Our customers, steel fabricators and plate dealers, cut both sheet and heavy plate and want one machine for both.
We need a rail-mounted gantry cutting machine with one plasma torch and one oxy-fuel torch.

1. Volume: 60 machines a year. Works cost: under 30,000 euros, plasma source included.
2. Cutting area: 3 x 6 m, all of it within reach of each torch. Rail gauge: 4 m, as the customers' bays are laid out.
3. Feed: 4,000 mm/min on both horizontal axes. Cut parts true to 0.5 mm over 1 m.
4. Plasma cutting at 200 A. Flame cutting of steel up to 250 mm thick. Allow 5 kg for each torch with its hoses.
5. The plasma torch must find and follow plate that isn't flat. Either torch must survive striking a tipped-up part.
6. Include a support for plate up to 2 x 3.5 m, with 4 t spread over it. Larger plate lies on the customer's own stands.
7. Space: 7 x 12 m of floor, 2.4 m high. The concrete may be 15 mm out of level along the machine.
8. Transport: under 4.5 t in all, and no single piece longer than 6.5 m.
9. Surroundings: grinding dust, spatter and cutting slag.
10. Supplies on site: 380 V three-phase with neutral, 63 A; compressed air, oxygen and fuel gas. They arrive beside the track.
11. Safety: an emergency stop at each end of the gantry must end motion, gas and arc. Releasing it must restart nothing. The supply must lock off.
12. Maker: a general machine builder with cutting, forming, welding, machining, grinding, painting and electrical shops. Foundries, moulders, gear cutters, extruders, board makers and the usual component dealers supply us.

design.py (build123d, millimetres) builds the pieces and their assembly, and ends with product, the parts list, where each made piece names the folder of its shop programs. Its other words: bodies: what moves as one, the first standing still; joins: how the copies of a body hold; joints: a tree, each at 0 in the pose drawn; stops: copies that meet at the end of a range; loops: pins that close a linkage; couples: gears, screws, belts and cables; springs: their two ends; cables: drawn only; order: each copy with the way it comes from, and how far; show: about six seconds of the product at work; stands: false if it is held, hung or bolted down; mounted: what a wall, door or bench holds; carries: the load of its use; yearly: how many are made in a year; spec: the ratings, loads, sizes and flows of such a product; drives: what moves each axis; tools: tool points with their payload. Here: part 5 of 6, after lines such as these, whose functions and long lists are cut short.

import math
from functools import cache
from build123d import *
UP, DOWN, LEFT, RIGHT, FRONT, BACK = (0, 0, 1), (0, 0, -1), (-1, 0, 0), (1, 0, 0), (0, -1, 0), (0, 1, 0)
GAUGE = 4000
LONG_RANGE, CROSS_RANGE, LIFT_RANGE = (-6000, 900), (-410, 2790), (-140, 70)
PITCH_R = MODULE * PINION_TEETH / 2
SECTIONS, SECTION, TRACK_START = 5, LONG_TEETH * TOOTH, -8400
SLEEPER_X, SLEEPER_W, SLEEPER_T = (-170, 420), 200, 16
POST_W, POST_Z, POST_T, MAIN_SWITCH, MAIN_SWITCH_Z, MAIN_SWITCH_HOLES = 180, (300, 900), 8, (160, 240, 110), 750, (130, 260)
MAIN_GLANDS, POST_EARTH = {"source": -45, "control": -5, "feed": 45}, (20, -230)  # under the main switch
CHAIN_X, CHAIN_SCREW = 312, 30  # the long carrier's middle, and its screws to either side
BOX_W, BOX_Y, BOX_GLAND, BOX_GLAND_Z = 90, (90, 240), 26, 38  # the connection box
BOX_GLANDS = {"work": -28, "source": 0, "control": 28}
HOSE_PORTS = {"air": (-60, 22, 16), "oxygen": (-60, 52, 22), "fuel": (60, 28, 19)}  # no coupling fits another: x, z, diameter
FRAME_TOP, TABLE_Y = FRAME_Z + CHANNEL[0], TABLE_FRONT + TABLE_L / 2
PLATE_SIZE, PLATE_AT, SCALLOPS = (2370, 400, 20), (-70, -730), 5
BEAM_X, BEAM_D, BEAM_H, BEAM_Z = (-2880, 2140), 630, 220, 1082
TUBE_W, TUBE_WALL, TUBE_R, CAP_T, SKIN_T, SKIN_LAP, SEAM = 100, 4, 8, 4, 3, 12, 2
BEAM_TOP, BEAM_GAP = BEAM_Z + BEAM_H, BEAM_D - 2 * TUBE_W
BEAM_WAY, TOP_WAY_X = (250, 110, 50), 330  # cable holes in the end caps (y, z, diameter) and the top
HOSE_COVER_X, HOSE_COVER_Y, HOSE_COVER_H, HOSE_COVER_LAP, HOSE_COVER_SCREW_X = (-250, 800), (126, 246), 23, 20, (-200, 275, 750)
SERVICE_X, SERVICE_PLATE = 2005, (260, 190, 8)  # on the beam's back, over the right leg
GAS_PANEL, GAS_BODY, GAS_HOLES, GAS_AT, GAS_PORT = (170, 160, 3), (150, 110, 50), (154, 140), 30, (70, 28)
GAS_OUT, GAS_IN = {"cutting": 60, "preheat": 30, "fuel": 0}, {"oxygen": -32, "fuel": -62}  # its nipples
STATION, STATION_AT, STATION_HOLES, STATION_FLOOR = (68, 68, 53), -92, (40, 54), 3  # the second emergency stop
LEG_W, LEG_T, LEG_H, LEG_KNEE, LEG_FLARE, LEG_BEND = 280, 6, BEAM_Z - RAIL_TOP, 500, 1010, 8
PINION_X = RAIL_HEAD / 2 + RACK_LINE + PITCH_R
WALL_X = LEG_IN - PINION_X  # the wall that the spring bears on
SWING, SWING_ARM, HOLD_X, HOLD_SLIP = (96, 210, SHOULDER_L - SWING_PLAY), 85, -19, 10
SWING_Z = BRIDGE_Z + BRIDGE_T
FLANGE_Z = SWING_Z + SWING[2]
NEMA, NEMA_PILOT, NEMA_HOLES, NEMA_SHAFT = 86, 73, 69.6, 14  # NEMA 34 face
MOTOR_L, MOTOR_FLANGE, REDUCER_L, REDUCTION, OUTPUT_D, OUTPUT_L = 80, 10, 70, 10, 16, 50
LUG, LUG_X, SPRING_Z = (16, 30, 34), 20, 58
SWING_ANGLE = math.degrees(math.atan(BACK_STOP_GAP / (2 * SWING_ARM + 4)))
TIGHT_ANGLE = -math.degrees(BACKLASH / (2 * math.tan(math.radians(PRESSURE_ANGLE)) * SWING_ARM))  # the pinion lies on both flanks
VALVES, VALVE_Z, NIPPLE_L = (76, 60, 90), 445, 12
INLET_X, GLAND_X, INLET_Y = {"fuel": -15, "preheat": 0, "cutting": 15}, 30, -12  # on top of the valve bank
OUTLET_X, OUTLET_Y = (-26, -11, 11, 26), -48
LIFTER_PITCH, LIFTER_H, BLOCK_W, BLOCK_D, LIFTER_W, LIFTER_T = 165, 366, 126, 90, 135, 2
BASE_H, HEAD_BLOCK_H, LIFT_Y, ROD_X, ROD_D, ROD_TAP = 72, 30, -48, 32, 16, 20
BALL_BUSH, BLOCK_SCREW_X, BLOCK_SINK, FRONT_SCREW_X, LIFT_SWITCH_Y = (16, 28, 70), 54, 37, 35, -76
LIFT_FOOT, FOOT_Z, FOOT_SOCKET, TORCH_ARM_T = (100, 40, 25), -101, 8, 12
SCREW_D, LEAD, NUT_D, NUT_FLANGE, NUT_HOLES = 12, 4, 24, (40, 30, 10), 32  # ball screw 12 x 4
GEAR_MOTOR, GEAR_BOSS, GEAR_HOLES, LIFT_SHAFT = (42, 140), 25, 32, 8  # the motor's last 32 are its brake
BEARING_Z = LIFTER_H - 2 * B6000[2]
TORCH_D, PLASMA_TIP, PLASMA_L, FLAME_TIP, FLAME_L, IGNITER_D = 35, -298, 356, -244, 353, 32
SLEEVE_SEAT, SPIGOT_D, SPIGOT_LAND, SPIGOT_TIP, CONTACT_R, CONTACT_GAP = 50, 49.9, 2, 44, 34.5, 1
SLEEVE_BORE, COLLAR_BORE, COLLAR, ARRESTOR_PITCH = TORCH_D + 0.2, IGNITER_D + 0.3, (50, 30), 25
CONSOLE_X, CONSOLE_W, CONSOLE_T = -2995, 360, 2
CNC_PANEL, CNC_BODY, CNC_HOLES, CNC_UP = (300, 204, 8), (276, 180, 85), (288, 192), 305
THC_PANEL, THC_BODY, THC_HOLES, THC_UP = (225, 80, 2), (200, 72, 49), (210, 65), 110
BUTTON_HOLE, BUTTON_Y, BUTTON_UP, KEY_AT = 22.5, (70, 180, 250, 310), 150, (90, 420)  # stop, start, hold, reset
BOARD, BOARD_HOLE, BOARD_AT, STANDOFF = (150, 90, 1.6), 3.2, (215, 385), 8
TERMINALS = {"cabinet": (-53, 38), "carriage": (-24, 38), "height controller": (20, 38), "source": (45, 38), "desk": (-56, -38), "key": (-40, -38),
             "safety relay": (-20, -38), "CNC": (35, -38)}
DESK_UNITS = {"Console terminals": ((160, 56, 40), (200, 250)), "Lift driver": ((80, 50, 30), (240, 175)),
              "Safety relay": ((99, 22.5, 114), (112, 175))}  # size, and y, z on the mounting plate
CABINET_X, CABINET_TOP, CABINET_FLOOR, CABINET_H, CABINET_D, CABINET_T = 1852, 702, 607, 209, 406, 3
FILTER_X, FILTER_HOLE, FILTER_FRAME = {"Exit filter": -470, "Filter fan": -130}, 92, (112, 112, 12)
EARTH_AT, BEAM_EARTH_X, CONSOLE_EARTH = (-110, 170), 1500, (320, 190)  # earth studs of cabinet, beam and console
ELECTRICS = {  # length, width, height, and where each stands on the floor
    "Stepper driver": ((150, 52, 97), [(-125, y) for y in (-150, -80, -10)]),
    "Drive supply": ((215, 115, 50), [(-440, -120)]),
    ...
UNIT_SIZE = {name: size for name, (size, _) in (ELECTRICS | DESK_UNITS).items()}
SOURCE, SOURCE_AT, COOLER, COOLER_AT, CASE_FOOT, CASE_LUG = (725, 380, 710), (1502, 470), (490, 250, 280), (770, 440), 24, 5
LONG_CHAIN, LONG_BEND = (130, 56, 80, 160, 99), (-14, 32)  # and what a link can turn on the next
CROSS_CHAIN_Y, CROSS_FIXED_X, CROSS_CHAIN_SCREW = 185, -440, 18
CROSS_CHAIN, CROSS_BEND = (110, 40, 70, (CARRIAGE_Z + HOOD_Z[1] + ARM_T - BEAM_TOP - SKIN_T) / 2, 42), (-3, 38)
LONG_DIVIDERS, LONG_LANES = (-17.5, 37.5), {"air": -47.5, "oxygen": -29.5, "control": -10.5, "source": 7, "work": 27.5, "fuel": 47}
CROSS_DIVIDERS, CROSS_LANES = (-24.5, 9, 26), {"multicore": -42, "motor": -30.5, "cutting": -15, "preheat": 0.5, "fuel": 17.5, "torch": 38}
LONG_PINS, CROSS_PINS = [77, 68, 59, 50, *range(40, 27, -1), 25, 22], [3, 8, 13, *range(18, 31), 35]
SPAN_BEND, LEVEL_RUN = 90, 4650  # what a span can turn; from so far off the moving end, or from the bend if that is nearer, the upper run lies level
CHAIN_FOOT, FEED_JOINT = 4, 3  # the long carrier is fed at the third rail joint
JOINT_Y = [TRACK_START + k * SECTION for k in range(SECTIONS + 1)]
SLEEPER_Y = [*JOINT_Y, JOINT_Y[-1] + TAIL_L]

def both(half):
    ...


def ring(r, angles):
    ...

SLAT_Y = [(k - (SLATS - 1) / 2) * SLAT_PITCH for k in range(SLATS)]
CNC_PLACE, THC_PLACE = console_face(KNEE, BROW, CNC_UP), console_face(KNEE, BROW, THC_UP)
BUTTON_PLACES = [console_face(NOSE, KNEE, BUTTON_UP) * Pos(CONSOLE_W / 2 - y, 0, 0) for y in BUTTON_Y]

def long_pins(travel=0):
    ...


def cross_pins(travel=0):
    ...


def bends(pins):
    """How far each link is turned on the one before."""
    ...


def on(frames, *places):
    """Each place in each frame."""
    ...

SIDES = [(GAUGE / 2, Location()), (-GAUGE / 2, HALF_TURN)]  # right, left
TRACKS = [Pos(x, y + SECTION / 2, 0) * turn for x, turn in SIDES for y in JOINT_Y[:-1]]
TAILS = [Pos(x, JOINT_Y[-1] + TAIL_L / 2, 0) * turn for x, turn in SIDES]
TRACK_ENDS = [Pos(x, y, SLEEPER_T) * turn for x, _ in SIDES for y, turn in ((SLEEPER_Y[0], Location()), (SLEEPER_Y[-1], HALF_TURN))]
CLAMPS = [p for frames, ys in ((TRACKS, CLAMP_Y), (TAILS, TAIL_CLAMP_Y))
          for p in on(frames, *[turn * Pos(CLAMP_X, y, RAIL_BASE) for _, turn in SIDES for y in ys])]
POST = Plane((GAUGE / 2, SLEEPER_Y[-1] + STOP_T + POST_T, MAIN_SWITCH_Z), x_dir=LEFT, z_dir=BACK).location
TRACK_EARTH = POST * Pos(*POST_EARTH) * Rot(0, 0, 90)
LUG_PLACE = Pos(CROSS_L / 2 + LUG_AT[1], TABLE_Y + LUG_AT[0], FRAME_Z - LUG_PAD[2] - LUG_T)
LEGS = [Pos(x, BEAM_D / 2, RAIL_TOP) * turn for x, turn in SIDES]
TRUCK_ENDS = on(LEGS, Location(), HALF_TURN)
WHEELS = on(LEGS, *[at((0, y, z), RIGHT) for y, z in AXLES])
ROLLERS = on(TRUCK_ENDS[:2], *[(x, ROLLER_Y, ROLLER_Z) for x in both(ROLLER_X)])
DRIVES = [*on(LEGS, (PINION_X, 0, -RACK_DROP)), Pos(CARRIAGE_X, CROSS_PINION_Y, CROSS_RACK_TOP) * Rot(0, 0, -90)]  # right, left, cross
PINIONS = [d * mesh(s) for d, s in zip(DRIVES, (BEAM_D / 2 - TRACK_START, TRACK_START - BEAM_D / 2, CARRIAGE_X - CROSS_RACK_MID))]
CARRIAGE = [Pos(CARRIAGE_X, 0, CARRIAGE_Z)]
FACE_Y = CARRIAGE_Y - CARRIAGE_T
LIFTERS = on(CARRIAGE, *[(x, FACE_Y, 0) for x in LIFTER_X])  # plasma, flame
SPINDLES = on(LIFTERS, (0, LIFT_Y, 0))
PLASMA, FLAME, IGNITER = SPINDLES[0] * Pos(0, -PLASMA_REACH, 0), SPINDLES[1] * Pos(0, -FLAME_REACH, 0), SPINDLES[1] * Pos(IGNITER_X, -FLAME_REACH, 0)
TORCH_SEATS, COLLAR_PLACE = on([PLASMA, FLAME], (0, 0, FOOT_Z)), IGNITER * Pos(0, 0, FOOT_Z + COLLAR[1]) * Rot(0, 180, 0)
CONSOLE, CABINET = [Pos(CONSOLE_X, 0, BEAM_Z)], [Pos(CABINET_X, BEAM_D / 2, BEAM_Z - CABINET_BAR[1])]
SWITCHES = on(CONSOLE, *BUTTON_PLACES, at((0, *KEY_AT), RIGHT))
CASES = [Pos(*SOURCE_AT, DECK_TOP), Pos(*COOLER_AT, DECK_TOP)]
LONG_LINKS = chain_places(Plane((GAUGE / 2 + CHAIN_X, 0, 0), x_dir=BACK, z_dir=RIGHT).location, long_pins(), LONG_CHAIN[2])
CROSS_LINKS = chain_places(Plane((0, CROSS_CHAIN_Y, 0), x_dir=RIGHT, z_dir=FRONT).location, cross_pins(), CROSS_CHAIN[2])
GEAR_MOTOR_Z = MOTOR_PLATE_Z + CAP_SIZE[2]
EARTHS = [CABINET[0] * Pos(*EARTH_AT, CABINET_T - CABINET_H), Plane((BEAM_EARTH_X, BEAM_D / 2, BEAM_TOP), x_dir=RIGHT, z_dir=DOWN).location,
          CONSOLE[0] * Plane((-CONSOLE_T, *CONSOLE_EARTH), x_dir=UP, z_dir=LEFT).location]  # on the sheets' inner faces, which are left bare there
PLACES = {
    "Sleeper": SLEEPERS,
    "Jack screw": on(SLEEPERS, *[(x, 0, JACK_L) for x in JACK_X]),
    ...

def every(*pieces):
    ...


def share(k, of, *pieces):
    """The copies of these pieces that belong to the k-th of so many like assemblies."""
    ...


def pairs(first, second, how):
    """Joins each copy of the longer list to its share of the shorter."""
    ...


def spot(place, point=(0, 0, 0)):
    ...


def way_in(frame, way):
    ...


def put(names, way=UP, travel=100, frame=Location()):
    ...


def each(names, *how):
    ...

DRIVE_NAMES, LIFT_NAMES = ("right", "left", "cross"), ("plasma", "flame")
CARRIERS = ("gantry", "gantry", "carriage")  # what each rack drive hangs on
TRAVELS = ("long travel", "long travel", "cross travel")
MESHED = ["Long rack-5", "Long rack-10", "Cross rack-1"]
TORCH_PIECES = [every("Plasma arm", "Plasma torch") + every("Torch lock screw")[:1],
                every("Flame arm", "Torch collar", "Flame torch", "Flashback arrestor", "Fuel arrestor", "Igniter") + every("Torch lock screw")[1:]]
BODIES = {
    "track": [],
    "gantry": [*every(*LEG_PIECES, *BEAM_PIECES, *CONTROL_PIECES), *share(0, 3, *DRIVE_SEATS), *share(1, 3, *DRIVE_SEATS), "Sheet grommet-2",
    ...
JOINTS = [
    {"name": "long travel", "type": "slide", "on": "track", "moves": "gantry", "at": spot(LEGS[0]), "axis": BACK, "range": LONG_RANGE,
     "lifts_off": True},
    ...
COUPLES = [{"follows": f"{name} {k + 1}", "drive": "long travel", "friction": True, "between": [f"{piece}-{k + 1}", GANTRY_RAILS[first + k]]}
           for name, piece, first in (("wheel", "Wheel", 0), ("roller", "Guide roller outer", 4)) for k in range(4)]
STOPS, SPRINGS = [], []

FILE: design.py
for k, (name, carrier_body, travel, frame) in enumerate(zip(DRIVE_NAMES, CARRIERS, TRAVELS, DRIVES)):
    swing, pinion, rotor = f"{name} swing", f"{name} pinion", f"{name} rotor"
    BODIES[swing] = share(k, 3, "Swing plate", "Spring lug", "Guide bolt", "Guide bolt nut", "Reducer case", "Reducer screw", "Stepper stator",
                          "Stepper screw")
    BODIES[pinion] = share(k, 3, "Pinion", "Key", "Pinion set screw", "Reducer output")
    BODIES[rotor] = share(k, 3, "Stepper rotor", "Reducer input")
    JOINTS += [{"name": swing, "type": "hinge", "on": carrier_body, "moves": swing, "at": spot(frame, (0, -SWING_ARM, SWING_Z + SWING[2] / 2)),
                "axis": DOWN, "range": [TIGHT_ANGLE, SWING_ANGLE]},
               {"name": pinion, "type": "hinge", "on": swing, "moves": pinion, "at": spot(frame, (0, 0, FLANGE_Z)), "axis": UP},
               {"name": rotor, "type": "hinge", "on": swing, "moves": rotor, "at": spot(frame, (0, 0, FLANGE_Z + REDUCER_L)), "axis": UP}]
    COUPLES += [{"follows": pinion, "drive": travel, "ratio": (1, -1, 1)[k] * math.degrees(1 / PITCH_R), "between": [f"Pinion-{k + 1}", MESHED[k]]},
                {"follows": rotor, "drive": pinion, "ratio": REDUCTION, "between": [f"Reducer input-{k + 1}", f"Reducer output-{k + 1}"],
                 "unit": True}]
    STOPS += [{"joint": swing, "at": TIGHT_ANGLE, "between": [f"Pinion-{k + 1}", MESHED[k]]},
              {"joint": swing, "at": SWING_ANGLE, "between": [f"Swing plate-{k + 1}", f"Back stop-{k + 1}"]}]
    SPRINGS.append({"copy": f"Mesh spring-{k + 1}", "from": [swing, spot(frame, (LUG_X, SWING_ARM, SPRING_Z))],
                    "to": [carrier_body, spot(frame, (WALL_X, SWING_ARM, SPRING_Z))]})
for k, name in enumerate(LIFT_NAMES):
    lift, screw = f"{name} lift", f"{name} screw"
    BODIES[lift] = share(k, 2, "Crosshead", "Ball nut", "Ball nut screw", "Lift rod", "Stop ring", "Rod screw", "Lifter foot",
                         "Arm screw", "Torch sleeve", "Magnet", "Contact switch", "Contact switch nut") + TORCH_PIECES[k]
    BODIES[screw] = share(k, 2, "Ball screw", "Lock nut", "Screw bearing inner", "Tail bearing inner", "Coupling", "Lift motor shaft")
    JOINTS += [{"name": lift, "type": "slide", "on": "carriage", "moves": lift, "at": spot(SPINDLES[k], (0, 0, BASE_H / 2)), "axis": UP,
                "range": LIFT_RANGE},
               {"name": screw, "type": "hinge", "on": "carriage", "moves": screw, "at": spot(SPINDLES[k], (0, 0, BEARING_Z)), "axis": UP}]
    COUPLES.append({"follows": screw, "drive": lift, "ratio": -360 / LEAD, "between": [f"Ball screw-{k + 1}", f"Ball nut-{k + 1}"], "unit": True})

# The carriers: each link or span hangs on the one before, and the last is pinned to the links at the other end
CHAINS = {"long": ("track", "gantry", LONG_LINKS, long_pins, LONG_BEND, LONG_PINS),
          "cross": ("gantry", "carriage", CROSS_LINKS, cross_pins, CROSS_BEND, CROSS_PINS)}
LOOPS, LINK_BODIES, LINK_JOINS = [], {}, []
for name, (fixed, moving, places, pins, (least, most), turning) in CHAINS.items():
    spans, drawn = [fixed, *[f"{name} span {k}" for k in range(1, len(turning))], moving], bends(pins())
    bodies = LINK_BODIES[name] = [spans[sum(pin < k for pin in turning)] for k in range(len(places))]
    links, outward = every(f"{name.title()} link"), turning[0] < turning[-1]
    axis = way_in(places[0], DOWN if outward else UP)
    for link, body in zip(links, bodies[1:]):
        BODIES.setdefault(body, []).append(link)
    for k, following in zip(turning, turning[1:]):
        parent, child = bodies[k:k + 2][::1 if outward else -1]
        count = abs(following - k)
        low, high = 0 if parent == fixed else max(count * least, -SPAN_BEND), min(count * most, SPAN_BEND)
        JOINTS.append({"name": f"{name} pin {k}", "type": "hinge", "on": parent, "moves": child, "at": spot(places[k + 1]), "axis": axis,
                       "range": [min(low - drawn[k], 0), high - drawn[k]], "limp": True})
    LOOPS.append({"between": bodies[turning[-1]:turning[-1] + 2], "at": spot(places[turning[-1] + 1]), "axis": axis})
    LINK_JOINS += [[links[k - 1], links[k], "linked"] for k in range(1, len(links)) if k not in turning]

# Joins: welds are MIG fillets, stitched along the long seams. Dowels and ball bushes are set in retaining compound, and every screw of the
# gantry that has no lock nut in medium thread locker. Beam and legs are vibration-aged after welding, which their routes leave out

BEARERS = [*zip(*map(every, ("Bottom flange", "Bearer web", "Top flange"))), *zip(*map(every, ("Tail bottom flange", "Tail web", "Tail top flange")))]


def on_bearer(k, *pieces):
    """The copies of these pieces that are welded to the k-th bearer."""
    def bearer(place):
        x, y, _ = spot(place)
        section = max(0, int((y - TRACK_START) // SECTION))
        return SECTIONS * (x < 0) + section if section < SECTIONS else 2 * SECTIONS + (x < 0)

    return [c for name in pieces for c, place in zip(every(name), PLACES[name]) if bearer(place) == k]


JOINS = [
    *LINK_JOINS,
    *[[web, flange, "weld"] for bottom, web, top in BEARERS for flange in (bottom, top)],
    *[[c, plate, "weld"] for k, plates in enumerate(BEARERS) for c in on_bearer(k, "Stiffener", "End stop") for plate in plates],
    *[[c, top, "weld"] for k, (_, _, top) in enumerate(BEARERS) for c in on_bearer(k, "Limit cam", "Glide arm")],
    ["Switch post-1", "End stop-2", "weld"], ["Lug pad-1", "Side channel-1", "weld"],
    *pairs(every("Table foot"), every("Table leg"), "weld"), *pairs(every("Table leg")[:10], every("Side channel"), "weld"),
    *pairs(every("Table leg")[10:], ["Cross tube-1", "Middle tube-1", "Cross tube-2", "Middle tube-2", "Cross tube-3"], "weld"),
    *[[f"Middle tube-{k + 1}", f"Cross tube-{k + end + 1}", "weld"] for k in (0, 1) for end in (0, 1)],
    *[[side, cross, "weld"] for side in every("Side channel") for cross in every("Cross tube")],
    *pairs(every("Side comb"), every("Side channel"), "weld"), *pairs(every("Middle comb"), every("Middle tube"), "weld"),
    *[[slat, holder, "rests"] for slat in every("Slat") for holder in every("Side comb", "Middle comb")],
    *[["Workpiece-1", slat, "rests"] for slat, y in zip(every("Slat"), SLAT_Y) if abs(TABLE_Y + y - PLATE_AT[1]) < PLATE_SIZE[1] / 2],
    *[join for side in ("Inner side", "Outer side") for piece in ("Leg front", "Leg top", "Drive bridge", "Roller bridge", "Truck end")
      for join in pairs(every(side), every(piece), "weld")],
    ["Chain bracket-1", "Outer side-1", "weld"], *pairs(every("Roller bridge"), every("Truck end"), "weld"),
    *pairs(every("Beam lug"), ["Console shelf-1", "Beam tube-1"], "weld"), ["Service plate-1", "Beam tube-2", "weld"],
    *pairs(every("Hole plug"), every("Beam top"), "snap"), *pairs(every(*FILTER_X), every("Cabinet cover"), "snap"),
    ["Cabinet seal-1", "Cabinet tray-1", "glue"], ["Cover gasket-1", "Cabinet back-1", "glue"],
    *[[t, c, "weld"] for t in every("Beam tube") for c in every("Beam rib", "Leg pad", "Beam top", "Beam floor", "Overhang floor", "Beam cap")],
    *pairs(every("Cabinet bar"), every("Beam tube"), "weld"), ["Beam cap-1", "Console shelf-1", "weld"],
    *pairs(every("Pinion guard"), every("Drive bridge"), "weld"),
    *[["Beam tube-1", c, "weld"] for c in every("Guide seat", "Guide shoulder", "Rack seat", "Cross stop", "Console shelf", "Console brace")],
    *[["Beam top-1", c, "weld"] for c in every("Deck", "Cross cam")],
    *pairs(every("Leg dowel"), every("Leg top"), "press"), *pairs(every("Block dowel"), every("Lifter back"), "press"),
    *pairs(every("Wheel bearing outer"), every("Wheel"), "press"), *pairs(every("Circlip"), every("Wheel"), "snap"),
    *pairs(every("Spring lug"), every("Swing plate"), "weld"),
    *[["Carriage plate-1", c, "weld"] for c in every("Drive shelf", "Shelf gusset")], *pairs(every("Drive shelf"), every("Shelf gusset"), "weld"),
    *[["Hood-1", c, "weld"] for c in every("Hood side", "Chain arm", "Motor cap")],
    *pairs(every("Ball bush"), every("Lifter base"), "glue"), *pairs(every("Tail bearing inner"), every("Ball screw"), "press"),
    *[[c, f"Lift rod-{k // 4 * 2 + k % 2 + 1}", "press"] for k, c in enumerate(every("Stop ring"))],
    *pairs(every("Coupling"), every("Ball screw"), "clamp"), *pairs(every("Coupling"), every("Lift motor shaft"), "clamp"),
    *pairs(every("Magnet"), every("Torch sleeve"), "glue"), *pairs(every("Magnet"), every("Plasma arm", "Flame arm"), "magnet"),
    *pairs(every("Torch collar"), every("Flame arm"), "weld"),
    *[[side, c, "weld"] for side in every("Console side", "Door side") for c in every("Console panel", "Console back")],
    *pairs(every("Foot bar"), every("Console side", "Door side"), "weld"),
    ["Console cap-1", "Console panel-1", "weld"], ["Console cap-1", "Console back-1", "weld"],
    *pairs(every("Standoff"), every("Mounting plate"), "press"),
    *[join for nut, sheet in (("Carrier nut", "Beam top"), ("Hood nut", "Hood side"), ("CNC nut", "Console panel"),
                              ("Controller nut", "Console panel"), ("Cabinet cover nut", "Cabinet back"), ("Door nut", "Door side"),
                              ("Mounting nut", "Mounting plate"))
      for join in pairs(every(nut), every(sheet), "press")],
    *pairs(every("Earth stud"), every("Cabinet tray", "Beam top", "Console back"), "press"),
    *pairs(every("Cabinet front", "Cabinet back"), every("Cabinet tray"), "weld")]


# Order of assembly

def group(name, *steps):
    return {"group": name, "steps": list(steps)}


def bearer_steps(k):
    (bottom, web, top), frame = BEARERS[k], (TRACKS + TAILS)[k]
    return [group(f"bearer {k + 1}", put(bottom), put(web), put(on_bearer(k, "Stiffener"), LEFT, 120, frame), put(top),
                  *each(on_bearer(k, "End stop", "Limit cam"), UP, 450), *each(on_bearer(k, "Glide arm"), RIGHT)), put(f"@bearer {k + 1}")]


def facing(name, side):
    """The copies of a piece at the clamps that lie on that side of their rail."""
    return [c for c, p in zip(every(name), CLAMPS) if way_in(p, RIGHT)[0] * side > 0]


def drive_steps(k):
    own, frame = lambda *pieces: share(k, 3, *pieces), DRIVES[k]
    return group(f"drive {k + 1}", put(own("Swing plate")), put(own("Spring lug")), put(own("Reducer case", "Reducer input", "Reducer output")),
                 put(own("Reducer screw"), DOWN, 80),
                 put(own("Stepper stator", "Stepper rotor")), put(own("Stepper screw")), put(own("Key"), RIGHT, 60, PINIONS[k]),
                 put(own("Pinion"), DOWN), put(own("Pinion set screw"), RIGHT, 60, PINIONS[k]))


def spring_steps(k):
    own = lambda *pieces: share(k, 3, *pieces)
    return [{"put": own("Shoulder screw"), "path": [[0, 0, 80], way_in(DRIVES[k], (200 if k < 2 else -10, 0, 0))]}, put(own("Mesh spring"), UP, 60),
            put(own("Guide bolt"), RIGHT, 100, DRIVES[k]),
            {"put": own("Guide bolt nut"), "path": [way_in(DRIVES[k], (-14, 0, 0)), [0, 0, 40]]},
            group(f"back stop {k + 1}", put(own("Back stop")), put(own("Back stop nut"), LEFT, 40, DRIVES[k])),
            put(f"@back stop {k + 1}", RIGHT, 40, DRIVES[k])]


def leg_steps(k):
    own, frame = lambda *pieces: share(k, 2, *pieces), LEGS[k]
    steps = [put(own("Inner side")), *each(own("Drive bridge", "Roller bridge", "Leg top", "Truck end", "Leg front"), RIGHT, 300, frame),
             put(own("Outer side"), RIGHT, 100, frame), put(own("Pinion guard"), DOWN)]
    if k == 0:
        steps.append(put("Chain bracket-1", RIGHT))
    steps.append(put(own("Leg dowel")))
    for w in (2 * k, 2 * k + 1):
        steps += [put(f"@wheel {w + 1}", DOWN, 220), put(f"Axle-{w + 1}", RIGHT, 320, frame)]
    steps += [put(own("Keeper"), UP, 30), put(own("Keeper screw"), RIGHT, 30, frame),
              {"put": [f"@drive {k + 1}"], "path": [[0, 0, 104], way_in(frame, (250, 0, 0))]}, *spring_steps(k)]
    steps += [put(f"Limit switch-{k + 1}", DOWN), put(f"Limit switch nut-{k + 1}", DOWN)]
    if k == 0:
        for n, (roller, side) in enumerate(zip(ROLLERS, 2 * both(1))):
            steps += [put(share(n, 4, "Guide roller inner", "Guide roller outer"), DOWN, 60),
                      {"put": share(n, 4, "Roller nut"), "path": [[0, 0, 30], way_in(roller, (28 * side, 0, 0)), way_in(roller, (0, 150, 0))]}]
    for end in (2 * k, 2 * k + 1):
        steps += [put(share(end, 4, piece), BACK, 40, TRUCK_ENDS[end])
                  for piece in ("Truck cover", "Truck cover screw", "Wiper", "Wiper plate", "Wiper screw")]
    return group(f"leg {k + 1}", *steps, put(own("Hatch"), RIGHT, 30, frame), put(own("Hatch screw"), RIGHT, 30, frame))


def earth_steps(k):
    return [put(share(k, 3, piece), UP, 30, EARTHS[k]) for piece in ("Earth lug", "Toothed lock washer", "Earth nut")]


def bearings(name, k, of, *how):
    return [put(list(rings), *how) for rings in zip(share(k, of, f"{name} inner"), share(k, of, f"{name} outer"))]


def lifter_steps(k):
    own = lambda *pieces: share(k, 2, *pieces)
    return [group(f"lift motor {k + 1}", put(own("Motor plate")), put(own("Lift motor", "Lift motor shaft")), put(own("Lift motor screw"), DOWN, 40)),
            group(f"lifter back {k + 1}", put(own("Lifter back")), put(own("Block dowel"), FRONT, 30)),
            group(f"ball screw {k + 1}", put(own("Ball screw", "Ball nut")), *bearings("Tail bearing", k, 2, DOWN, 30)),
            group(f"lifter {k + 1}", put(own("Lifter base")), put(own("Ball bush")), put(own("Lift switch")[0]),
                  put(own("Lift switch nut")[0]), put(own("Lift rod"), UP, 400), put(own("Stop ring")[:2]), put(own("Stop ring")[2:], DOWN, 40),
                  put(own("Crosshead")),
                  put(own("Rod screw")), put(f"@ball screw {k + 1}", UP, 300), put(own("Ball nut screw"), UP, 200), put(own("Lifter head")),
                  put(f"@lifter back {k + 1}", BACK, 30), put(own("Lifter back screw"), BACK, 30),
                  *bearings("Screw bearing", k, 2), put(own("Lock nut")),
                  put(own("Lift switch")[1]), put(own("Lift switch nut")[1], DOWN, 25), put(own("Bearing cap")), put(own("Coupling")),
                  put(own("Pillar")), put(f"@lift motor {k + 1}"), put(own("Pillar screw"), UP, 150))]


SCREEN = way_in(CNC_PLACE, UP)
ORDER = [
    put(every("Sleeper")), put(every("Jack nut")), put(every("Jack screw")), *[step for k in range(len(BEARERS)) for step in bearer_steps(k)],
    *[{"put": share(k, 2, "Bearer bolt"), "path": [[0, 0, 30], [60 * side, 0, 0]]} for k, side in enumerate(both(1))],
    put("Switch post-1", BACK), put("Main switch-1", BACK), put(every("Main switch screw"), BACK, 150),
    *each(every("Track earth lug", "Track earth washer", "Track earth screw"), BACK, 30),
    *each(every("Rail", "Tail rail", "Long rack")), *[put(share(k, 2, "Long rack screw"), LEFT, 80, turn) for k, (_, turn) in enumerate(SIDES)],
    *[put(share(k, 2, piece), RIGHT, 80, turn) for piece in ("Fishplate", "Fishplate bolt") for k, (_, turn) in enumerate(SIDES)],
    *[{"put": facing("Rail clamp", side), "path": [[40 * side, 0, 0], [0, 0, 150]]} for side in both(1)], put(every("Clamp bolt"), UP, 150),
    *[put(facing("Push screw", side), (side, 0, 0), 110) for side in both(1)],
    *[put(f"Track buffer-{k + 1}", BACK, 40, end) for k, end in enumerate(TRACK_ENDS)],
    *[{"put": [c], "path": [[0, 0, 10], [300, 0, 0]]} for c in every("Trough")], put(every("Trough screw"), UP, 40), put("Supply box-1", UP, 60),
    put(every("Table foot")), put(every("Table leg")), put(every("Cross tube")), put(every("Middle tube"), UP, 150),
    put(every("Side channel"), UP, 150), put(every("Side comb", "Middle comb")), put("Lug pad-1", DOWN),
    put(every("Slat"), UP, 150), put("Work lug-1", DOWN), put("Lug washer-1", DOWN), put("Lug bolt-1", DOWN),
    *[group(f"wheel {k + 1}", put(f"Wheel-{k + 1}"), *bearings("Wheel bearing", k, 4, UP, 60, WHEELS[k]), put(f"Circlip-{k + 1}", UP, 30, WHEELS[k]),
            *[put(c, way, 30, WHEELS[k]) for c, way in zip(share(k, 4, "Axle spacer"), (UP, DOWN))]) for k in range(4)],
    *[drive_steps(k) for k in range(3)], leg_steps(0), leg_steps(1), put(["@leg 1"], UP, 300), put(["@leg 2"], UP, 300),
    group("beam top", put("Beam top-1"), put(every("Carrier nut"), DOWN, 20), put("Earth stud-2", UP, 30)),
    group("beam", put("Beam tube-1"), put(every("Beam rib", "Leg pad"), BACK), put("Beam tube-2", BACK), put("@beam top"), put("Beam cap-1", LEFT),
          put("Beam cap-2", RIGHT),
          put(every("Beam floor", "Overhang floor", "Cabinet bar"), DOWN), *earth_steps(1),
          put("Cap grommet-1", LEFT, 20), put("Cap grommet-2", RIGHT, 20), put("Top grommet-1", UP, 20), put(every("Guide seat"), FRONT),
          put("Guide shoulder-1", FRONT),
          put(every("Rack seat", "Cross stop", "Cross cam", "Deck", "Console brace")), put("Console shelf-1", DOWN), put(every("Beam lug"), DOWN),
          put("Service plate-1", BACK), put(every("Guide"), FRONT),
          put(every("Guide screw"), FRONT, 40),
          put(every("Slider")[0::2], LEFT, 1900), put(every("Slider")[1::2], RIGHT, 3200), *each(every("Cross rack")), put(every("Cross rack screw")),
          put("Cross buffer-1", RIGHT, 30), put("Cross buffer-2", LEFT, 30)),
    put("@beam", UP, 300), put(every("Leg bolt"), UP, 300), put(every("Hole plug"), UP, 20),
    put(every("Gas panel", "Stop station"), BACK), put(every("Gas panel screw", "Stop station screw"), BACK),
    group("carriage", put("Carriage plate-1"), put("Drive shelf-1", BACK), put(every("Shelf gusset"), BACK)), put("@carriage", UP, 600),
    put(every("Slider screw"), FRONT, 40), put("Limit switch-3"), put("Limit switch nut-3"),
    put("@drive 3", UP, 300), *spring_steps(2), put("Valve bank-1", FRONT), put(every("Valve screw"), FRONT),
    *lifter_steps(0), *lifter_steps(1), put("@lifter 1", FRONT, 200), put("@lifter 2", FRONT, 200), put(every("Block screw"), FRONT, 120),
    put(every("Lifter cover"), FRONT, 120), put(every("Lifter cover screw"), FRONT, 30),
    group("flame arm", put("Flame arm-1"), put("Torch collar-1"), put("Igniter-1", DOWN, 300)),
    put(every("Lifter foot"), DOWN, 60), put("Plasma arm-1", DOWN, 60), {"put": ["@flame arm"], "path": [[0, 0, -10], [0, -200, 0]]},
    put(every("Arm screw"), DOWN, 70),
    *[step for k in range(2) for step in (group(f"sleeve {k + 1}", put(share(k, 2, "Torch sleeve")), put(share(k, 2, "Magnet"), DOWN, 30)),
                                          put(f"@sleeve {k + 1}"))],
    put(every("Contact switch"), DOWN, 40), put(every("Contact switch nut"), DOWN, 50), put(every("Plasma torch", "Flame torch"), UP, 450),
    put(every("Torch lock screw"), FRONT, 30), put(every("Flashback arrestor", "Fuel arrestor")),
    group("hood", put("Hood-1"), put("Hood side-1", LEFT), put("Hood side-2", RIGHT), put(every("Hood nut")[:2], RIGHT, 20),
          put(every("Hood nut")[2:], LEFT, 20), put("Chain arm-1"), put(every("Motor cap")), put(["Hose grommet-1", "Sheet grommet-1"], UP, 20)),
    put("@hood", UP, 250), put(every("Hood screw")[:2], LEFT, 30), put(every("Hood screw")[2:], RIGHT, 30),
    put("Hood front-1", FRONT, 40), put(every("Hood front screw")[:2], LEFT, 30), put(every("Hood front screw")[2:], RIGHT, 30),
    group("mounting plate", put("Mounting plate-1"), put(every("Standoff"), RIGHT, 30), put(every("Mounting nut"), LEFT, 20),
          put(every("Relay board", *DESK_UNITS), LEFT, 60), put(every("Board screw", "Desk unit screw"), LEFT, 120)),
    group("console back", put("Console back-1"), put("Earth stud-3", RIGHT, 30)),
    group("console panel", put("Console panel-1"), put(every("CNC nut", "Controller nut"), DOWN, 20, CNC_PLACE)),
    group("door side", put("Door side-1"), put(every("Door nut"), FRONT, 20)),
    group("console", put("Console side-1"), *each(["Foot bar-1", "@console back", "@console panel", "Foot bar-2", "@door side"], BACK),
          put("Console cap-1"), *earth_steps(2), {"put": ["@mounting plate"], "path": [[-25, 0, 0], [0, CONSOLE_W, 0]]},
          put(every("Mounting screw"), RIGHT, 30),
          put(every("Emergency stop", "Push button", "Reset button"), UP, 80, BUTTON_PLACES[0]),
          put(every("Switch nut")[:4], DOWN, 50, BUTTON_PLACES[0]),
          put("Sheet grommet-2", RIGHT, 20), put("Key switch-1", RIGHT), put("Switch nut-5", LEFT, 60)),
    put("@console", LEFT, 600), put(every("Console screw"), DOWN, 40), put("Brace screw-1", LEFT, 60),
    put(every("CNC unit", "Height controller"), SCREEN, 150), put(every("CNC screw", "Controller screw"), SCREEN, 30),
    put("Console door-1", BACK, 30), put(every("Door screw"), BACK, 30),
    group("cabinet back", put("Cabinet back-1"), put(every("Cabinet cover nut"), FRONT, 20)),
    group("cabinet", put("Cabinet tray-1"), put("Cabinet front-1", FRONT), put("@cabinet back", BACK),
          put(every(*ELECTRICS), UP, 250), put(every("Unit screw"), UP, 250),
          put("Earth stud-1", DOWN, 30), *earth_steps(0), put("Cabinet seal-1", UP, 20), put("Cover gasket-1", BACK, 20)),
    group("cabinet cover", put("Cabinet cover-1"), put(every(*FILTER_X), BACK, 60)),
    {"put": ["@cabinet"], "path": [[0, 0, -20], [0, 800, 0]]}, put(every("Cabinet screw"), DOWN, 40), put("@cabinet cover", BACK, 60),
    put(every("Cabinet cover screw"), BACK, 30),
    put(every("Plasma source", "Water cooler")), put(every("Case screw"), UP, 40),
    put(every("Cross fixed end", "Cross moving end", "Long fixed end", "Long moving end")),
    put(every("Cross carrier screw", "Long carrier screw", "Bracket screw"), UP, 60),
    *[{"put": [link], "in_place": "opened"} for link in every("Cross link")], put("Hose cover-1"), put(every("Hose cover screw"), UP, 60),
    *each(every("Glide trough")), put(every("Glide screw"), UP, 120),
    *[{"put": [link], "in_place": "opened"} for link in every("Long link")], put("Workpiece-1", FRONT, 3000)]


# Cables and hoses

def cable(d, finish, *points):
    """Through (body, place) points; at each it heads from the point before to the one after, unless a direction is given."""
    places = [Vector(p[1]) for p in points]
    ways = [Vector(p[2]) if len(p) > 2 else places[min(k + 1, len(points) - 1)] - places[max(k - 1, 0)] for k, p in enumerate(points)]
    return {"d": d, "finish": finish, "through": [[p[0], list(place), list(way.normalized())] for p, place, way in zip(points, places, ways)]}


def via(body, *points, frame=Location()):
    """Points (x, y, z), or (x, y, z, direction), on one body."""
    return [(body, spot(frame, p[:3]), *[way_in(frame, way) for way in p[3:]]) for p in points]


def lane(name, z):
    """Through every link of a carrier, so far from its middle."""
    pitch = (LONG_CHAIN if name == "long" else CROSS_CHAIN)[2]
    return [p for body, place in zip(LINK_BODIES[name], CHAINS[name][2]) for p in via(body, (pitch / 2, 0, z, RIGHT), frame=place)]


def from_supply(line):
    """From the connection box, or a coupling beside it, through the long carrier to the right leg."""
    z = LONG_LANES[line]
    x, height = HOSE_PORTS.get(line, (z, LONG_CHAIN[1] / 2))[:2]
    return (via("track", (x, BOX_Y[0], height, FRONT), (z, -25, LONG_CHAIN[1] / 2, FRONT), frame=PLACES["Supply box"][0]) + lane("long", z)
            + via("gantry", (GAUGE / 2 + CHAIN_X + z, 400, 945), (GAUGE / 2 + 265 + z, 455, 1100, UP)))


def into_box(line):
    return via("track", (BOX_GLANDS[line], BOX_Y[1] + BOX_GLAND, BOX_GLAND_Z, FRONT), frame=PLACES["Supply box"][0])


def from_main_switch(line):
    """Down to the floor, and along the trough to the connection box."""
    x, z, end = GAUGE / 2 + CHAIN_X + BOX_GLANDS[line], SLEEPER_T + 14, SLEEPER_Y[-1]
    return (via("track", (MAIN_GLANDS[line], -MAIN_SWITCH[1] / 2 - BOX_GLAND, MAIN_SWITCH[2] / 2, FRONT), frame=POST)
            + via("track", (x - 170, end + 190 + 2 * BOX_GLANDS[line], 170), (x, end, z, FRONT), (x, JOINT_Y[FEED_JOINT] + 500, z, FRONT))
            + into_box(line))


def gas_port(x, way):
    return via("gantry", (x, *GAS_PORT, way), frame=PLACES["Gas panel"][0])


def from_gas_panel(line, d):
    """Over the beam's top and round into its lane."""
    x, y, z = SERVICE_X - GAS_AT - GAS_OUT[line], CROSS_CHAIN_Y - CROSS_LANES[line], BEAM_TOP + SKIN_T + d / 2 + 2
    return gas_port(GAS_OUT[line], BACK) + via("gantry", (x, BEAM_D - 30, BEAM_TOP + 50, FRONT), (x, 440, z, FRONT), (x, y + 90, z, FRONT),
                                               (x - 90, y, z, LEFT))


def on_beam(line, d, start=HOSE_COVER_X[1]):
    """Under the hose cover and through the small carrier."""
    y, z = CROSS_CHAIN_Y - CROSS_LANES[line], BEAM_TOP + SKIN_T + d / 2 + 1
    return via("gantry", (start, y, z, LEFT), (HOSE_COVER_X[0], y, z, LEFT)) + lane("cross", CROSS_LANES[line])


def to_valves(line, x):
    """From the small carrier's end down through the hood."""
    z = CROSS_LANES[line]
    return via("carriage", (75, CROSS_CHAIN_Y - z - 25, 580), (105 - z / 2, 70 - z, 605, FRONT), (x + 35, -38, 612), (0.9 * x, -68, 556, DOWN),
               (x, FACE_Y + INLET_Y, NIPPLE_Z, DOWN), frame=CARRIAGE[0])


def terminal(name, k=0, n=0):
    """The n-th terminal of a unit in the cabinet or the console, and a point above it."""
    length, width, height = UNIT_SIZE[name]
    return via("gantry", *[(0.175 * length * n, width / 2 - 6, z, UP) for z in (height, 122 if name in ELECTRICS else max(44, height + 6))],
               frame=PLACES[name][k])


def backward(points):
    return [(*p[:2], *[list(-Vector(way)) for way in p[2:]]) for p in points[::-1]]


def in_beam(y, z, *xs):
    """Inside the beam, through its ribs."""
    return via("gantry", *[(x, BEAM_D / 2 + y, BEAM_Z + BEAM_H / 2 + z, LEFT if xs[-1] <= xs[0] else RIGHT) for x in xs])


def out_of_top(x, y, way_x):
    """Out of the beam's top, and in at the back of the hose cover."""
    return via("gantry", (TOP_WAY_X + x, BEAM_D / 2 + y, BEAM_TOP, UP), (TOP_WAY_X + x - 50, BEAM_D / 2 + y, BEAM_TOP + 52, LEFT),
               (way_x + 80, 290, BEAM_TOP + 14), (way_x, HOSE_COVER_Y[1], BEAM_TOP + SKIN_T + 7))


def down_leg(k):
    """From inside the beam down a leg to its motor's socket."""
    return via("gantry", (0, 10, LEG_H + 40, DOWN), (0, 10, LEG_H - 80, DOWN), (PINION_X, 120, 300), frame=LEGS[k]) + motor_socket(k)


def motor_socket(k):
    return via(f"{DRIVE_NAMES[k]} swing", (0, NEMA / 2 + 10, FLANGE_Z + REDUCER_L + MOTOR_L - 12, FRONT), frame=DRIVES[k])


def into_console(y, z, n):
    """Along the beam, through the console's grommet and round to its terminals."""
    return (in_beam(BEAM_WAY[0] - BEAM_D / 2 + y, z, -1000, -2300, BEAM_X[0], CONSOLE_X - 15) + via("gantry", (-115, 225 - 14 * n + y, 190, UP),
            frame=CONSOLE[0])
            + backward(terminal("Console terminals", 0, n)))


def board_terminal(name, aside=0):
    x, y = TERMINALS[name]
    return via("gantry", (x + aside, y, BOARD[2] + 45, DOWN), (x + aside, y, BOARD[2] + 1, DOWN), frame=PLACES["Relay board"][0])


def behind(place, depth, x=0, y=0):
    """The back of a unit in the console, and a point off it."""
    return via("gantry", (x, y, -depth, DOWN), (x, y, -depth - 22, DOWN), frame=place)


def out_of_hood(x):
    """From an outlet of the valves over the hood's front."""
    return via("carriage", (x, FACE_Y + OUTLET_Y, NIPPLE_Z, UP), (x, -102, 548, UP), (x + 40, -165, 605, FRONT), frame=CARRIAGE[0])


def to_flame(k):
    """A hose of the flame torch, bowed forward with slack for the whole lift."""
    x = k * ARRESTOR_PITCH
    return (out_of_hood(OUTLET_X[k + 1]) + via("carriage", (165 + 0.6 * x, -425, 480, DOWN), frame=CARRIAGE[0])
            + via("flame lift", (x + 25, -55, FLAME_TIP + FLAME_L + 200), (x, 0, FLAME_TIP + FLAME_L + 102, DOWN), frame=FLAME))


def to_igniter(x, end):
    return via("carriage", (270 + x, -410, 410, DOWN), frame=CARRIAGE[0]) + via("flame lift", (x + 20, -45, FLAME_TIP + 440),
            (x, 0, FLAME_TIP + end, DOWN), frame=IGNITER)


def to_board(n, name):
    """From the console's terminals to a plug along the board's upper edge."""
    y = BOARD_AT[0] - TERMINALS[name][0]
    return terminal("Console terminals", 0, n) + via("gantry", (-90, y, 305, UP), (-80, y, 395, UP), frame=CONSOLE[0]) + board_terminal(name)


def to_earth(k):
    return via("gantry", (55, 0, 14), (20, 0, 3, LEFT), frame=EARTHS[k])


def from_valves(x):
    return via("carriage", (x, -100, VALVE_Z - 40, DOWN), frame=CARRIAGE[0])


def contact(k, n):
    """The lead of the n-th contact switch of the k-th torch."""
    return via(f"{LIFT_NAMES[k]} lift", (0, 0, 40, DOWN), frame=PLACES["Contact switch"][3 * k + n])


def to_contacts(k, side):
    return (from_valves(-16 * side) + via("carriage", (0, -115, 330, DOWN), (-5 * side, -170, 260), (-15 * side, -385 + 70 * k, 130, DOWN),
                                          frame=CARRIAGE[0])
            + via(f"{LIFT_NAMES[k]} lift", (-55 * side, 95, 50), (-45 * side, 75, -40), (-20 * side, 50, -68), frame=TORCH_SEATS[k]) + contact(k, 0))


def round_torch(k, n):
    """From the first contact switch round the torch to the n-th."""
    return (backward(contact(k, 0)) + via(f"{LIFT_NAMES[k]} lift", (*ring(CONTACT_R + 10, [30 + 120 * (2 - n)])[0], -62), frame=TORCH_SEATS[k])
            + contact(k, n))


def from_long_switch(k):
    """Up a leg into the beam."""
    return (via("gantry", (0, 0, 55, UP), frame=PLACES["Limit switch"][k])
            + via("gantry", (-8, -12, LEG_H - 80, UP), (-8, -12, LEG_H + 30, UP), (-100, -30, LEG_H + 90), frame=LEGS[k]))


BLACK, GREY_WIRE, EARTH_WIRE, RED_HOSE, BLUE_HOSE = "black rubber", "grey plastic", "green and yellow plastic", "#c02a52 rubber", "#27588c rubber"
HOT_WIRE = "grey silicone rubber"  # leads beside flame and arc, for 180 C
SOURCE_X, NIPPLE_Z = SOURCE[0] / 2, VALVE_Z + VALVES[2] / 2 + NIPPLE_L
CNC_BACK, THC_BACK = CNC_BODY[2] + 8, THC_BODY[2] + 8

# Supply rails; the lockable main switch cuts them all:
#   380 V three-phase, 59 A, from the building's 63 A breaker: main switch - connection box - long carrier - plasma source. The work lead, 70 mm2,
#     returns by the same carrier.
#   230 V with earth, from the 10 A breaker in the main switch: connection box - long carrier - terminal strip - breaker - filter - cooler,
#     control supply and contactor.
#   60 V, 10 A, behind the contactor: three stepper drivers of 6 A peak, one for each 4.2 A motor, each with its own pulses from the CNC unit.
#   24 V, 6 A: the cabinet's fan (0.13 A); fused with 4 A on the relay board: CNC unit, safety relay, buttons and switches, and behind the
#     safety relay the contactor's coil, valves (4 x 0.2 A), igniter (0.4 A) and lift brakes (2 x 0.2 A).
#   24 V isolated, 6 A, behind the contactor: the height controller with the plasma lift's motor, the lift driver with the flame lift's (1.7 A each).
# Three multicores meet on the console's terminals, 50 cores in all. The cabinet's (25) carries both 24 V rails, earth, pulses, both long limit
# switches, the second emergency stop, and the contactor's coil and break contact. The source's (6) carries arc start, arc transfer and arc voltage.
# The carriage's (19) feeds valves, igniter, lift motors and their brakes, and brings back the cross limit switch, four lift switches and the contact switches;
# the ohmic lead runs in the torch lead's sleeve.
# Stop: both contacts of both emergency stops lie in the safety relay's two channels, and the key switch in its supply. When it drops, the contactor
# cuts all five motors, the lift brakes and the valves close, the arc start goes, and the CNC unit loses SAFE: it ends its program and clears its outputs. Releasing the
# stop changes nothing. The relay pulls in only when the reset button is pressed and let go with the contactor open; work then needs homing and START.
# Homing: each long motor runs until its own truck's switch meets its rear cam, which squares the gantry. Only the lifts have brakes; no axis has an encoder.
# Torches: the three contact switches of each are in series. An open chain stops its lift going down, and during a cut it stops the CNC unit.
# The plasma torch finds the plate by ohmic contact of its shield, without pressing on it.
# The cores of a cable are drawn as one
CABLES = [
    cable(22, BLACK, *from_main_switch("source")), cable(10, BLACK, *from_main_switch("control")),
    # mains of the source, with its spare length hung on the case
    cable(22, BLACK, *from_supply("source"),
          *via("gantry", (650, -90, 20), (540, -170, 250), (495, -225, 560), (445, -225, 715), (345, -225, 765), (265, -225, 670), (290, -230, 480),
               (370, -255, 335), (510, -255, 305), (580, -190, 385), (495, -122, 460, LEFT),
                                           (SOURCE_X + 24, -120, 460, LEFT), frame=CASES[0])),

    # work lead: table to connection box, and on to the source
    cable(15, BLACK, *via("track", (26, 0, -57, DOWN), frame=LUG_PLACE),
          *via("track", (1420, -3480, 110), (1740, -3860, 8), (1880, -3950, 8, RIGHT), (2110, -3950, 8, RIGHT), (2208, -3850, 8, BACK),
               (2208, -2620, 8, BACK), (2208, -2500, 25, BACK), (2208, -2300, 25, BACK), (2140, -1970, 70), (2210, -1885, 105, RIGHT),
               (2284, -1960, 88)), *into_box("work")),
    cable(15, BLACK, *from_supply("work"), *via("gantry", (670, -20, 20), (520, -40, 130), (SOURCE_X + 24, -40, 110, LEFT), frame=CASES[0])),
    # compressed air to the source's filter
    cable(14, BLUE_HOSE, *from_supply("air"), *via("gantry", (690, -35, 30), (570, -45, 290), (SOURCE_X + 80, -45, 365, LEFT), frame=CASES[0])),
    # control supply into the cabinet
    cable(10, BLACK, *from_supply("control")[:-1],
          *via("gantry", (2260, 340, 1130), (BEAM_X[1] + 10, BEAM_WAY[0], BEAM_Z + BEAM_WAY[1], LEFT),
               (2060, BEAM_WAY[0], BEAM_Z + BEAM_WAY[1], LEFT), (1830, 380, 1150)),
          *backward(terminal("Terminal strip", 0, 2))),
    # oxygen (bore 10) and fuel gas to the gas panel; from its regulators cutting oxygen (bore 8), preheat oxygen and fuel gas to the valves
    *[cable(d, finish, *from_supply(gas), *via("gantry", (2215 + LONG_LANES[gas], 520, 1340), (2090 + LONG_LANES[gas] / 2, 645, 1380)),
            *gas_port(GAS_IN[gas], FRONT)) for gas, d, finish in (("oxygen", 17, BLUE_HOSE), ("fuel", 12, RED_HOSE))],
    *[cable(d, finish, *from_gas_panel(gas, d), *on_beam(gas, d), *to_valves(gas, INLET_X[gas]))
      for gas, d, finish in (("cutting", 14, BLUE_HOSE), ("preheat", 12, BLUE_HOSE), ("fuel", 12, RED_HOSE))],
    # preheat oxygen, fuel and cutting oxygen to the flame torch; gas and spark lead to the igniter
    *[cable(11, finish, *to_flame(k)) for k, finish in ((-1, BLACK), (0, RED_HOSE), (1, RED_HOSE))],
    cable(11, RED_HOSE, *out_of_hood(OUTLET_X[3]), *to_igniter(0, 335)),
    cable(4, BLACK, *via("carriage", (33, -84, NIPPLE_Z - NIPPLE_L, UP), (33, -88, 548, UP), (76, -160, 603, FRONT), frame=CARRIAGE[0]),
          *to_igniter(12, 327)),
    # torch lead with air, water and pilot wire
    cable(18, BLACK, *via("gantry", (-SOURCE_X - 28, -120, 130, LEFT), (-SOURCE_X - 95, -187, 120, FRONT), (-SOURCE_X - 160, -295, 50),
                          frame=CASES[0]), *on_beam("torch", 18),
          *via("carriage", (40, CROSS_CHAIN_Y - CROSS_LANES["torch"], 575, RIGHT), (110, 76, 580, FRONT), (40, 4, 578, LEFT), (-105, -120, 592),
               (-135, -260, 525), (-130, -400, 420), (-165, -490, 290, DOWN), frame=CARRIAGE[0]),
               *via("plasma lift", (-35, -65, 165), (0, 0, PLASMA_TIP + PLASMA_L, DOWN), frame=PLASMA)),
    # ohmic lead, from the torch lead's end to the shield
    cable(3, HOT_WIRE, *via("plasma lift", (-14, 0, PLASMA_TIP + PLASMA_L - 3, (-1, 0, 1)), (-36, 0, 40, DOWN), (-52, 0, FOOT_Z, DOWN),
                            (-36, 0, PLASMA_TIP + 90), (-14, 0, PLASMA_TIP + 45, RIGHT), frame=PLASMA)),
    # cooling water and the cooler's mains
    *[cable(10, BLACK, *via("gantry", (COOLER[0] / 2 + 16, a, 240, RIGHT), frame=CASES[1]),
            *via("gantry", (-SOURCE_X - 20, b, 250, RIGHT), frame=CASES[0])) for a, b in ((-30, -60), (30, 0))],
    cable(8, BLACK, *terminal("Mains filter", 0, -2), *in_beam(90, 10, 1480, 1050, 450),
          *via("gantry", (TOP_WAY_X + 10, BEAM_D / 2 + 16, BEAM_TOP, UP), (420, 380, 1390)),
          *via("gantry", (-COOLER[0] / 2, -40, 80, RIGHT), frame=CASES[1])),
    # arc start, arc transfer and arc voltage
    cable(8, GREY_WIRE, *via("gantry", (-SOURCE_X - 28, -40, 130, LEFT), (-SOURCE_X - 66, -75, 105, (0, -1, -1)), (-SOURCE_X - 95, -150, 55),
                             (-SOURCE_X - 200, -205, 25), frame=CASES[0]),
                             *via("gantry", (480, 262, 1335), (TOP_WAY_X + 18, BEAM_D / 2 - 4, BEAM_TOP, DOWN)),
          *in_beam(-60, -10, 240), *into_console(8, -9, 0)),
    # motors
    cable(9, BLACK, *terminal("Stepper driver", 2, 2), *via("gantry", (1830, BEAM_D / 2 + 10, 1150), (1930, BEAM_D / 2 + 10, 1180)), *down_leg(0)),
    cable(9, BLACK, *terminal("Stepper driver", 1, 0), *in_beam(-10, -20, 1660, 1050, -300, -1700, -1900), *down_leg(1)),
    cable(8, BLACK, *terminal("Stepper driver", 0, 0), *in_beam(-30, 20, 1660, 1050, 450), *out_of_top(0, -14, 130), *on_beam("motor", 8, 30),
          *via("carriage", (60, CROSS_CHAIN_Y - CROSS_LANES["motor"], 580, RIGHT), (140, 140, 620), (108, 66, 555, DOWN),
               (92, 40, 524, (-1, -1, 0)), frame=CARRIAGE[0]), *motor_socket(2)),
    # multicores: cabinet to console, console to carriage
    cable(14, GREY_WIRE, *terminal("Terminal strip", 0, -2), *in_beam(50, -20, 1600, 1050), *into_console(-9, 0, -1)),
    cable(12, GREY_WIRE, *backward(into_console(7, 9, -2)), *in_beam(-20, 20, 100, 230), *out_of_top(-14, 2, 70), *on_beam("multicore", 12, -20),
          *to_valves("multicore", GLAND_X)),
    # limit switches of the long travel, and the second emergency stop
    cable(4, GREY_WIRE, *from_long_switch(0), *via("gantry", (1800, 350, 1140)), *backward(terminal("Terminal strip", 0, 1))),
    cable(4, GREY_WIRE, *from_long_switch(1), *in_beam(25, 0, -1700, -300, 1050, 1660), *backward(terminal("Terminal strip", 0, 0))),
    cable(6, GREY_WIRE, *via("gantry", (0, -STATION[1] / 2 - 14, STATION[2] / 3, FRONT), frame=PLACES["Stop station"][0]),
          *via("gantry", (2135, 655, 1090, RIGHT), (2175, 560, 1140), (2185, 330, 1205, FRONT),
               *[(x, BEAM_WAY[0] + 8, BEAM_Z + BEAM_WAY[1] + 10, LEFT) for x in (BEAM_X[1] + 10, 2060)], (1830, 395, 1165)),
          *backward(terminal("Terminal strip", 0, 1))),
    # earth: the track is bonded at the main switch, and cabinet, beam and console each have a stud of their own; source and cooler are earthed by
    # their mains cables, the table through the work lead, whose stud in the connection box is earthed
    cable(4, EARTH_WIRE, *via("track", (POST_EARTH[0], -MAIN_SWITCH[1] / 2 - BOX_GLAND, 20, FRONT), frame=POST),
          *via("track", (20, 0, 3, LEFT), frame=TRACK_EARTH)),
    cable(4, EARTH_WIRE, *terminal("Terminal strip", 0, 2),
          *via("gantry", (-40, 150, 150 - CABINET_H), (-25, EARTH_AT[1], 110 - CABINET_H, DOWN), (-28, EARTH_AT[1], 50 - CABINET_H),
               frame=CABINET[0]), *to_earth(0)),
    cable(4, EARTH_WIRE, *terminal("Terminal strip", 0, -2), *via("gantry", (1620, 370, BEAM_Z + 120)), *to_earth(1)),
    cable(4, EARTH_WIRE, *terminal("Console terminals", 0, -2), *via("gantry", (-78, 280, 280), (-40, CONSOLE_EARTH[0], 290), frame=CONSOLE[0]),
          *to_earth(2)),
    # in the cabinet
    *[cable(5, GREY_WIRE, *terminal(*a), *backward(terminal(*b))) for a, b in (
        (("Terminal strip", 0, -1), ("Breaker", 0, 2)), (("Breaker", 0, -2), ("Mains filter", 0, 2)), (("Mains filter", 0, 0), ("Contactor", 0, 2)),
        (("Contactor", 0, -2), ("Drive supply", 0, -2)),
        (("Mains filter", 0, -1), ("Control supply", 1, -2)), (("Contactor", 0, -1), ("Control supply", 0, -2)),
        *[(("Control supply", k, 2), ("Terminal strip", 0, -1)) for k in (0, 1)], (("Terminal strip", 0, 0), ("Contactor", 0, 0)),
        *[(("Drive supply", 0, k), ("Stepper driver", k, -2)) for k in range(3)],
        *[(("Terminal strip", 0, 1), ("Stepper driver", k, 1)) for k in range(3)])],
    cable(4, GREY_WIRE, *terminal("Terminal strip", 0, -1), *via("gantry", (30, 30, -55), (30, 38, -40, UP), frame=PLACES["Filter fan"][0])),
    # in the console
    *[cable(6, GREY_WIRE, *to_board(n, name)) for n, name in ((-2, "cabinet"), (-1, "carriage"), (1, "source"))],
    cable(8, GREY_WIRE, *terminal("Console terminals", 0, 2),
          *via("gantry", (-85, 120, 290, (0, -1, 1)), (-72, 100, 335, UP), (-62, 135, 368, BACK), frame=CONSOLE[0]),
          *backward(behind(on(CONSOLE, CNC_PLACE)[0], CNC_BACK, 12, -12))),
    cable(8, GREY_WIRE, *terminal("Console terminals", 0, 1), *backward(behind(on(CONSOLE, THC_PLACE)[0], THC_BACK, 12, -12))),
    cable(6, GREY_WIRE, *terminal("Console terminals", 0, 2), *via("gantry", (-85, 175, 230), frame=CONSOLE[0]),
          *backward(terminal("Lift driver", 0, 2))),
    cable(6, GREY_WIRE, *terminal("Console terminals", 0, 2), *via("gantry", (-150, 125, 240, DOWN), frame=CONSOLE[0]),
          *backward(terminal("Safety relay", 0, 0))),
    cable(6, GREY_WIRE, *terminal("Safety relay", 0, -2), *via("gantry", (-150, 165, 225, UP), (-100, 220, 315), frame=CONSOLE[0]),
          *board_terminal("safety relay")),
    cable(6, GREY_WIRE, *behind(on(CONSOLE, CNC_PLACE)[0], CNC_BACK, -20, -12), *board_terminal("CNC")),
    cable(6, GREY_WIRE, *behind(on(CONSOLE, THC_PLACE)[0], THC_BACK, -20, -12), *board_terminal("height controller")),
    *[cable(4, GREY_WIRE, *behind(SWITCHES[k], 45), *via("gantry", (-200, BUTTON_Y[k], 60), (-90, BUTTON_Y[k] + 15, 200), frame=CONSOLE[0]),
            *board_terminal("desk", 5 * (2 * k - 3))) for k in (1, 2)],
    *[cable(d, GREY_WIRE, *behind(SWITCHES[k], 45), *via("gantry", (-260, BUTTON_Y[k], 40), (-190, y, 130, UP), frame=CONSOLE[0]),
            *backward(terminal("Safety relay", 0, n))) for k, d, y, n in ((0, 6, 75, 2), (3, 4, 135, -1))],
    cable(4, GREY_WIRE, *behind(SWITCHES[4], 45), *board_terminal("key")),
    # on the carriage: lift motors, lift switches, contact switches, cross limit switch
    *[cable(5, BLACK, *via("carriage", (s * VALVES[0] / 2, FACE_Y - 12, VALVE_Z + 20, (s, 0, 0)), (s * 60, -60, 490, UP), (s * 68, -56, 520),
                           frame=CARRIAGE[0]), *via("carriage",
                                                    (0, GEAR_MOTOR[0] / 2 - 0.6, GEAR_MOTOR_Z + 118, FRONT), frame=p)) for s, p in zip(both(1), SPINDLES)],
    *[cable(3, GREY_WIRE, *from_valves(s * 25),
            *via("carriage", (-s * 40, LIFT_SWITCH_Y + 10, LIFTER_H + 18), (-s * 14, LIFT_SWITCH_Y - 2, LIFTER_H + 17, (s, 0, 0)),
                 (0, LIFT_SWITCH_Y, LIFTER_H + 2, DOWN), frame=p), *via("carriage", (0, 0, 30, DOWN), frame=PLACES["Lift switch"][2 * k + 1]))
                 for k, (s, p) in enumerate(zip(both(1), LIFTERS))],
    *[cable(3, GREY_WIRE, *from_valves(s * 8), *via("carriage", (s * 8, -110, 0, DOWN), frame=CARRIAGE[0]),
            *via("carriage", (-s * 35, LIFT_SWITCH_Y, -22), (0, LIFT_SWITCH_Y, 0, UP), (0, LIFT_SWITCH_Y, 47, UP), frame=p))
            for s, p in zip(both(1), LIFTERS)],
    *[cable(4, HOT_WIRE, *to_contacts(k, side)) for k, side in enumerate(both(1))],
    *[cable(3, HOT_WIRE, *round_torch(k, n)) for k in (0, 1) for n in (1, 2)],
    cable(4, GREY_WIRE, *via("carriage", (0, 0, 55, UP), frame=PLACES["Limit switch"][2]),
          *via("carriage", (-60, 70, 500), (-50, -36, 536, FRONT), (-GLAND_X, FACE_Y + INLET_Y, NIPPLE_Z, DOWN), frame=CARRIAGE[0]))]


JOB = [(0, 0, 70, 70, 0.5), (-250, 280, 70, 70, 0.7), (-250, 280, -64, 70, 0.5), (-250, 770, -64, 70, 1), (-430, 770, -64, 70, 0.4),
       (-430, 280, -64, 70, 1), (-250, 280, -64, 70, 0.4),
       (-250, 280, 70, 70, 0.4), (-250, 830, 70, 70, 0.7), (-250, 830, 70, -112, 0.5), (-600, 830, 70, -112, 1), (-600, 830, 70, 70, 0.5)]
FREE_PINS = {"long": (40, 77), "cross": (13, 30)}
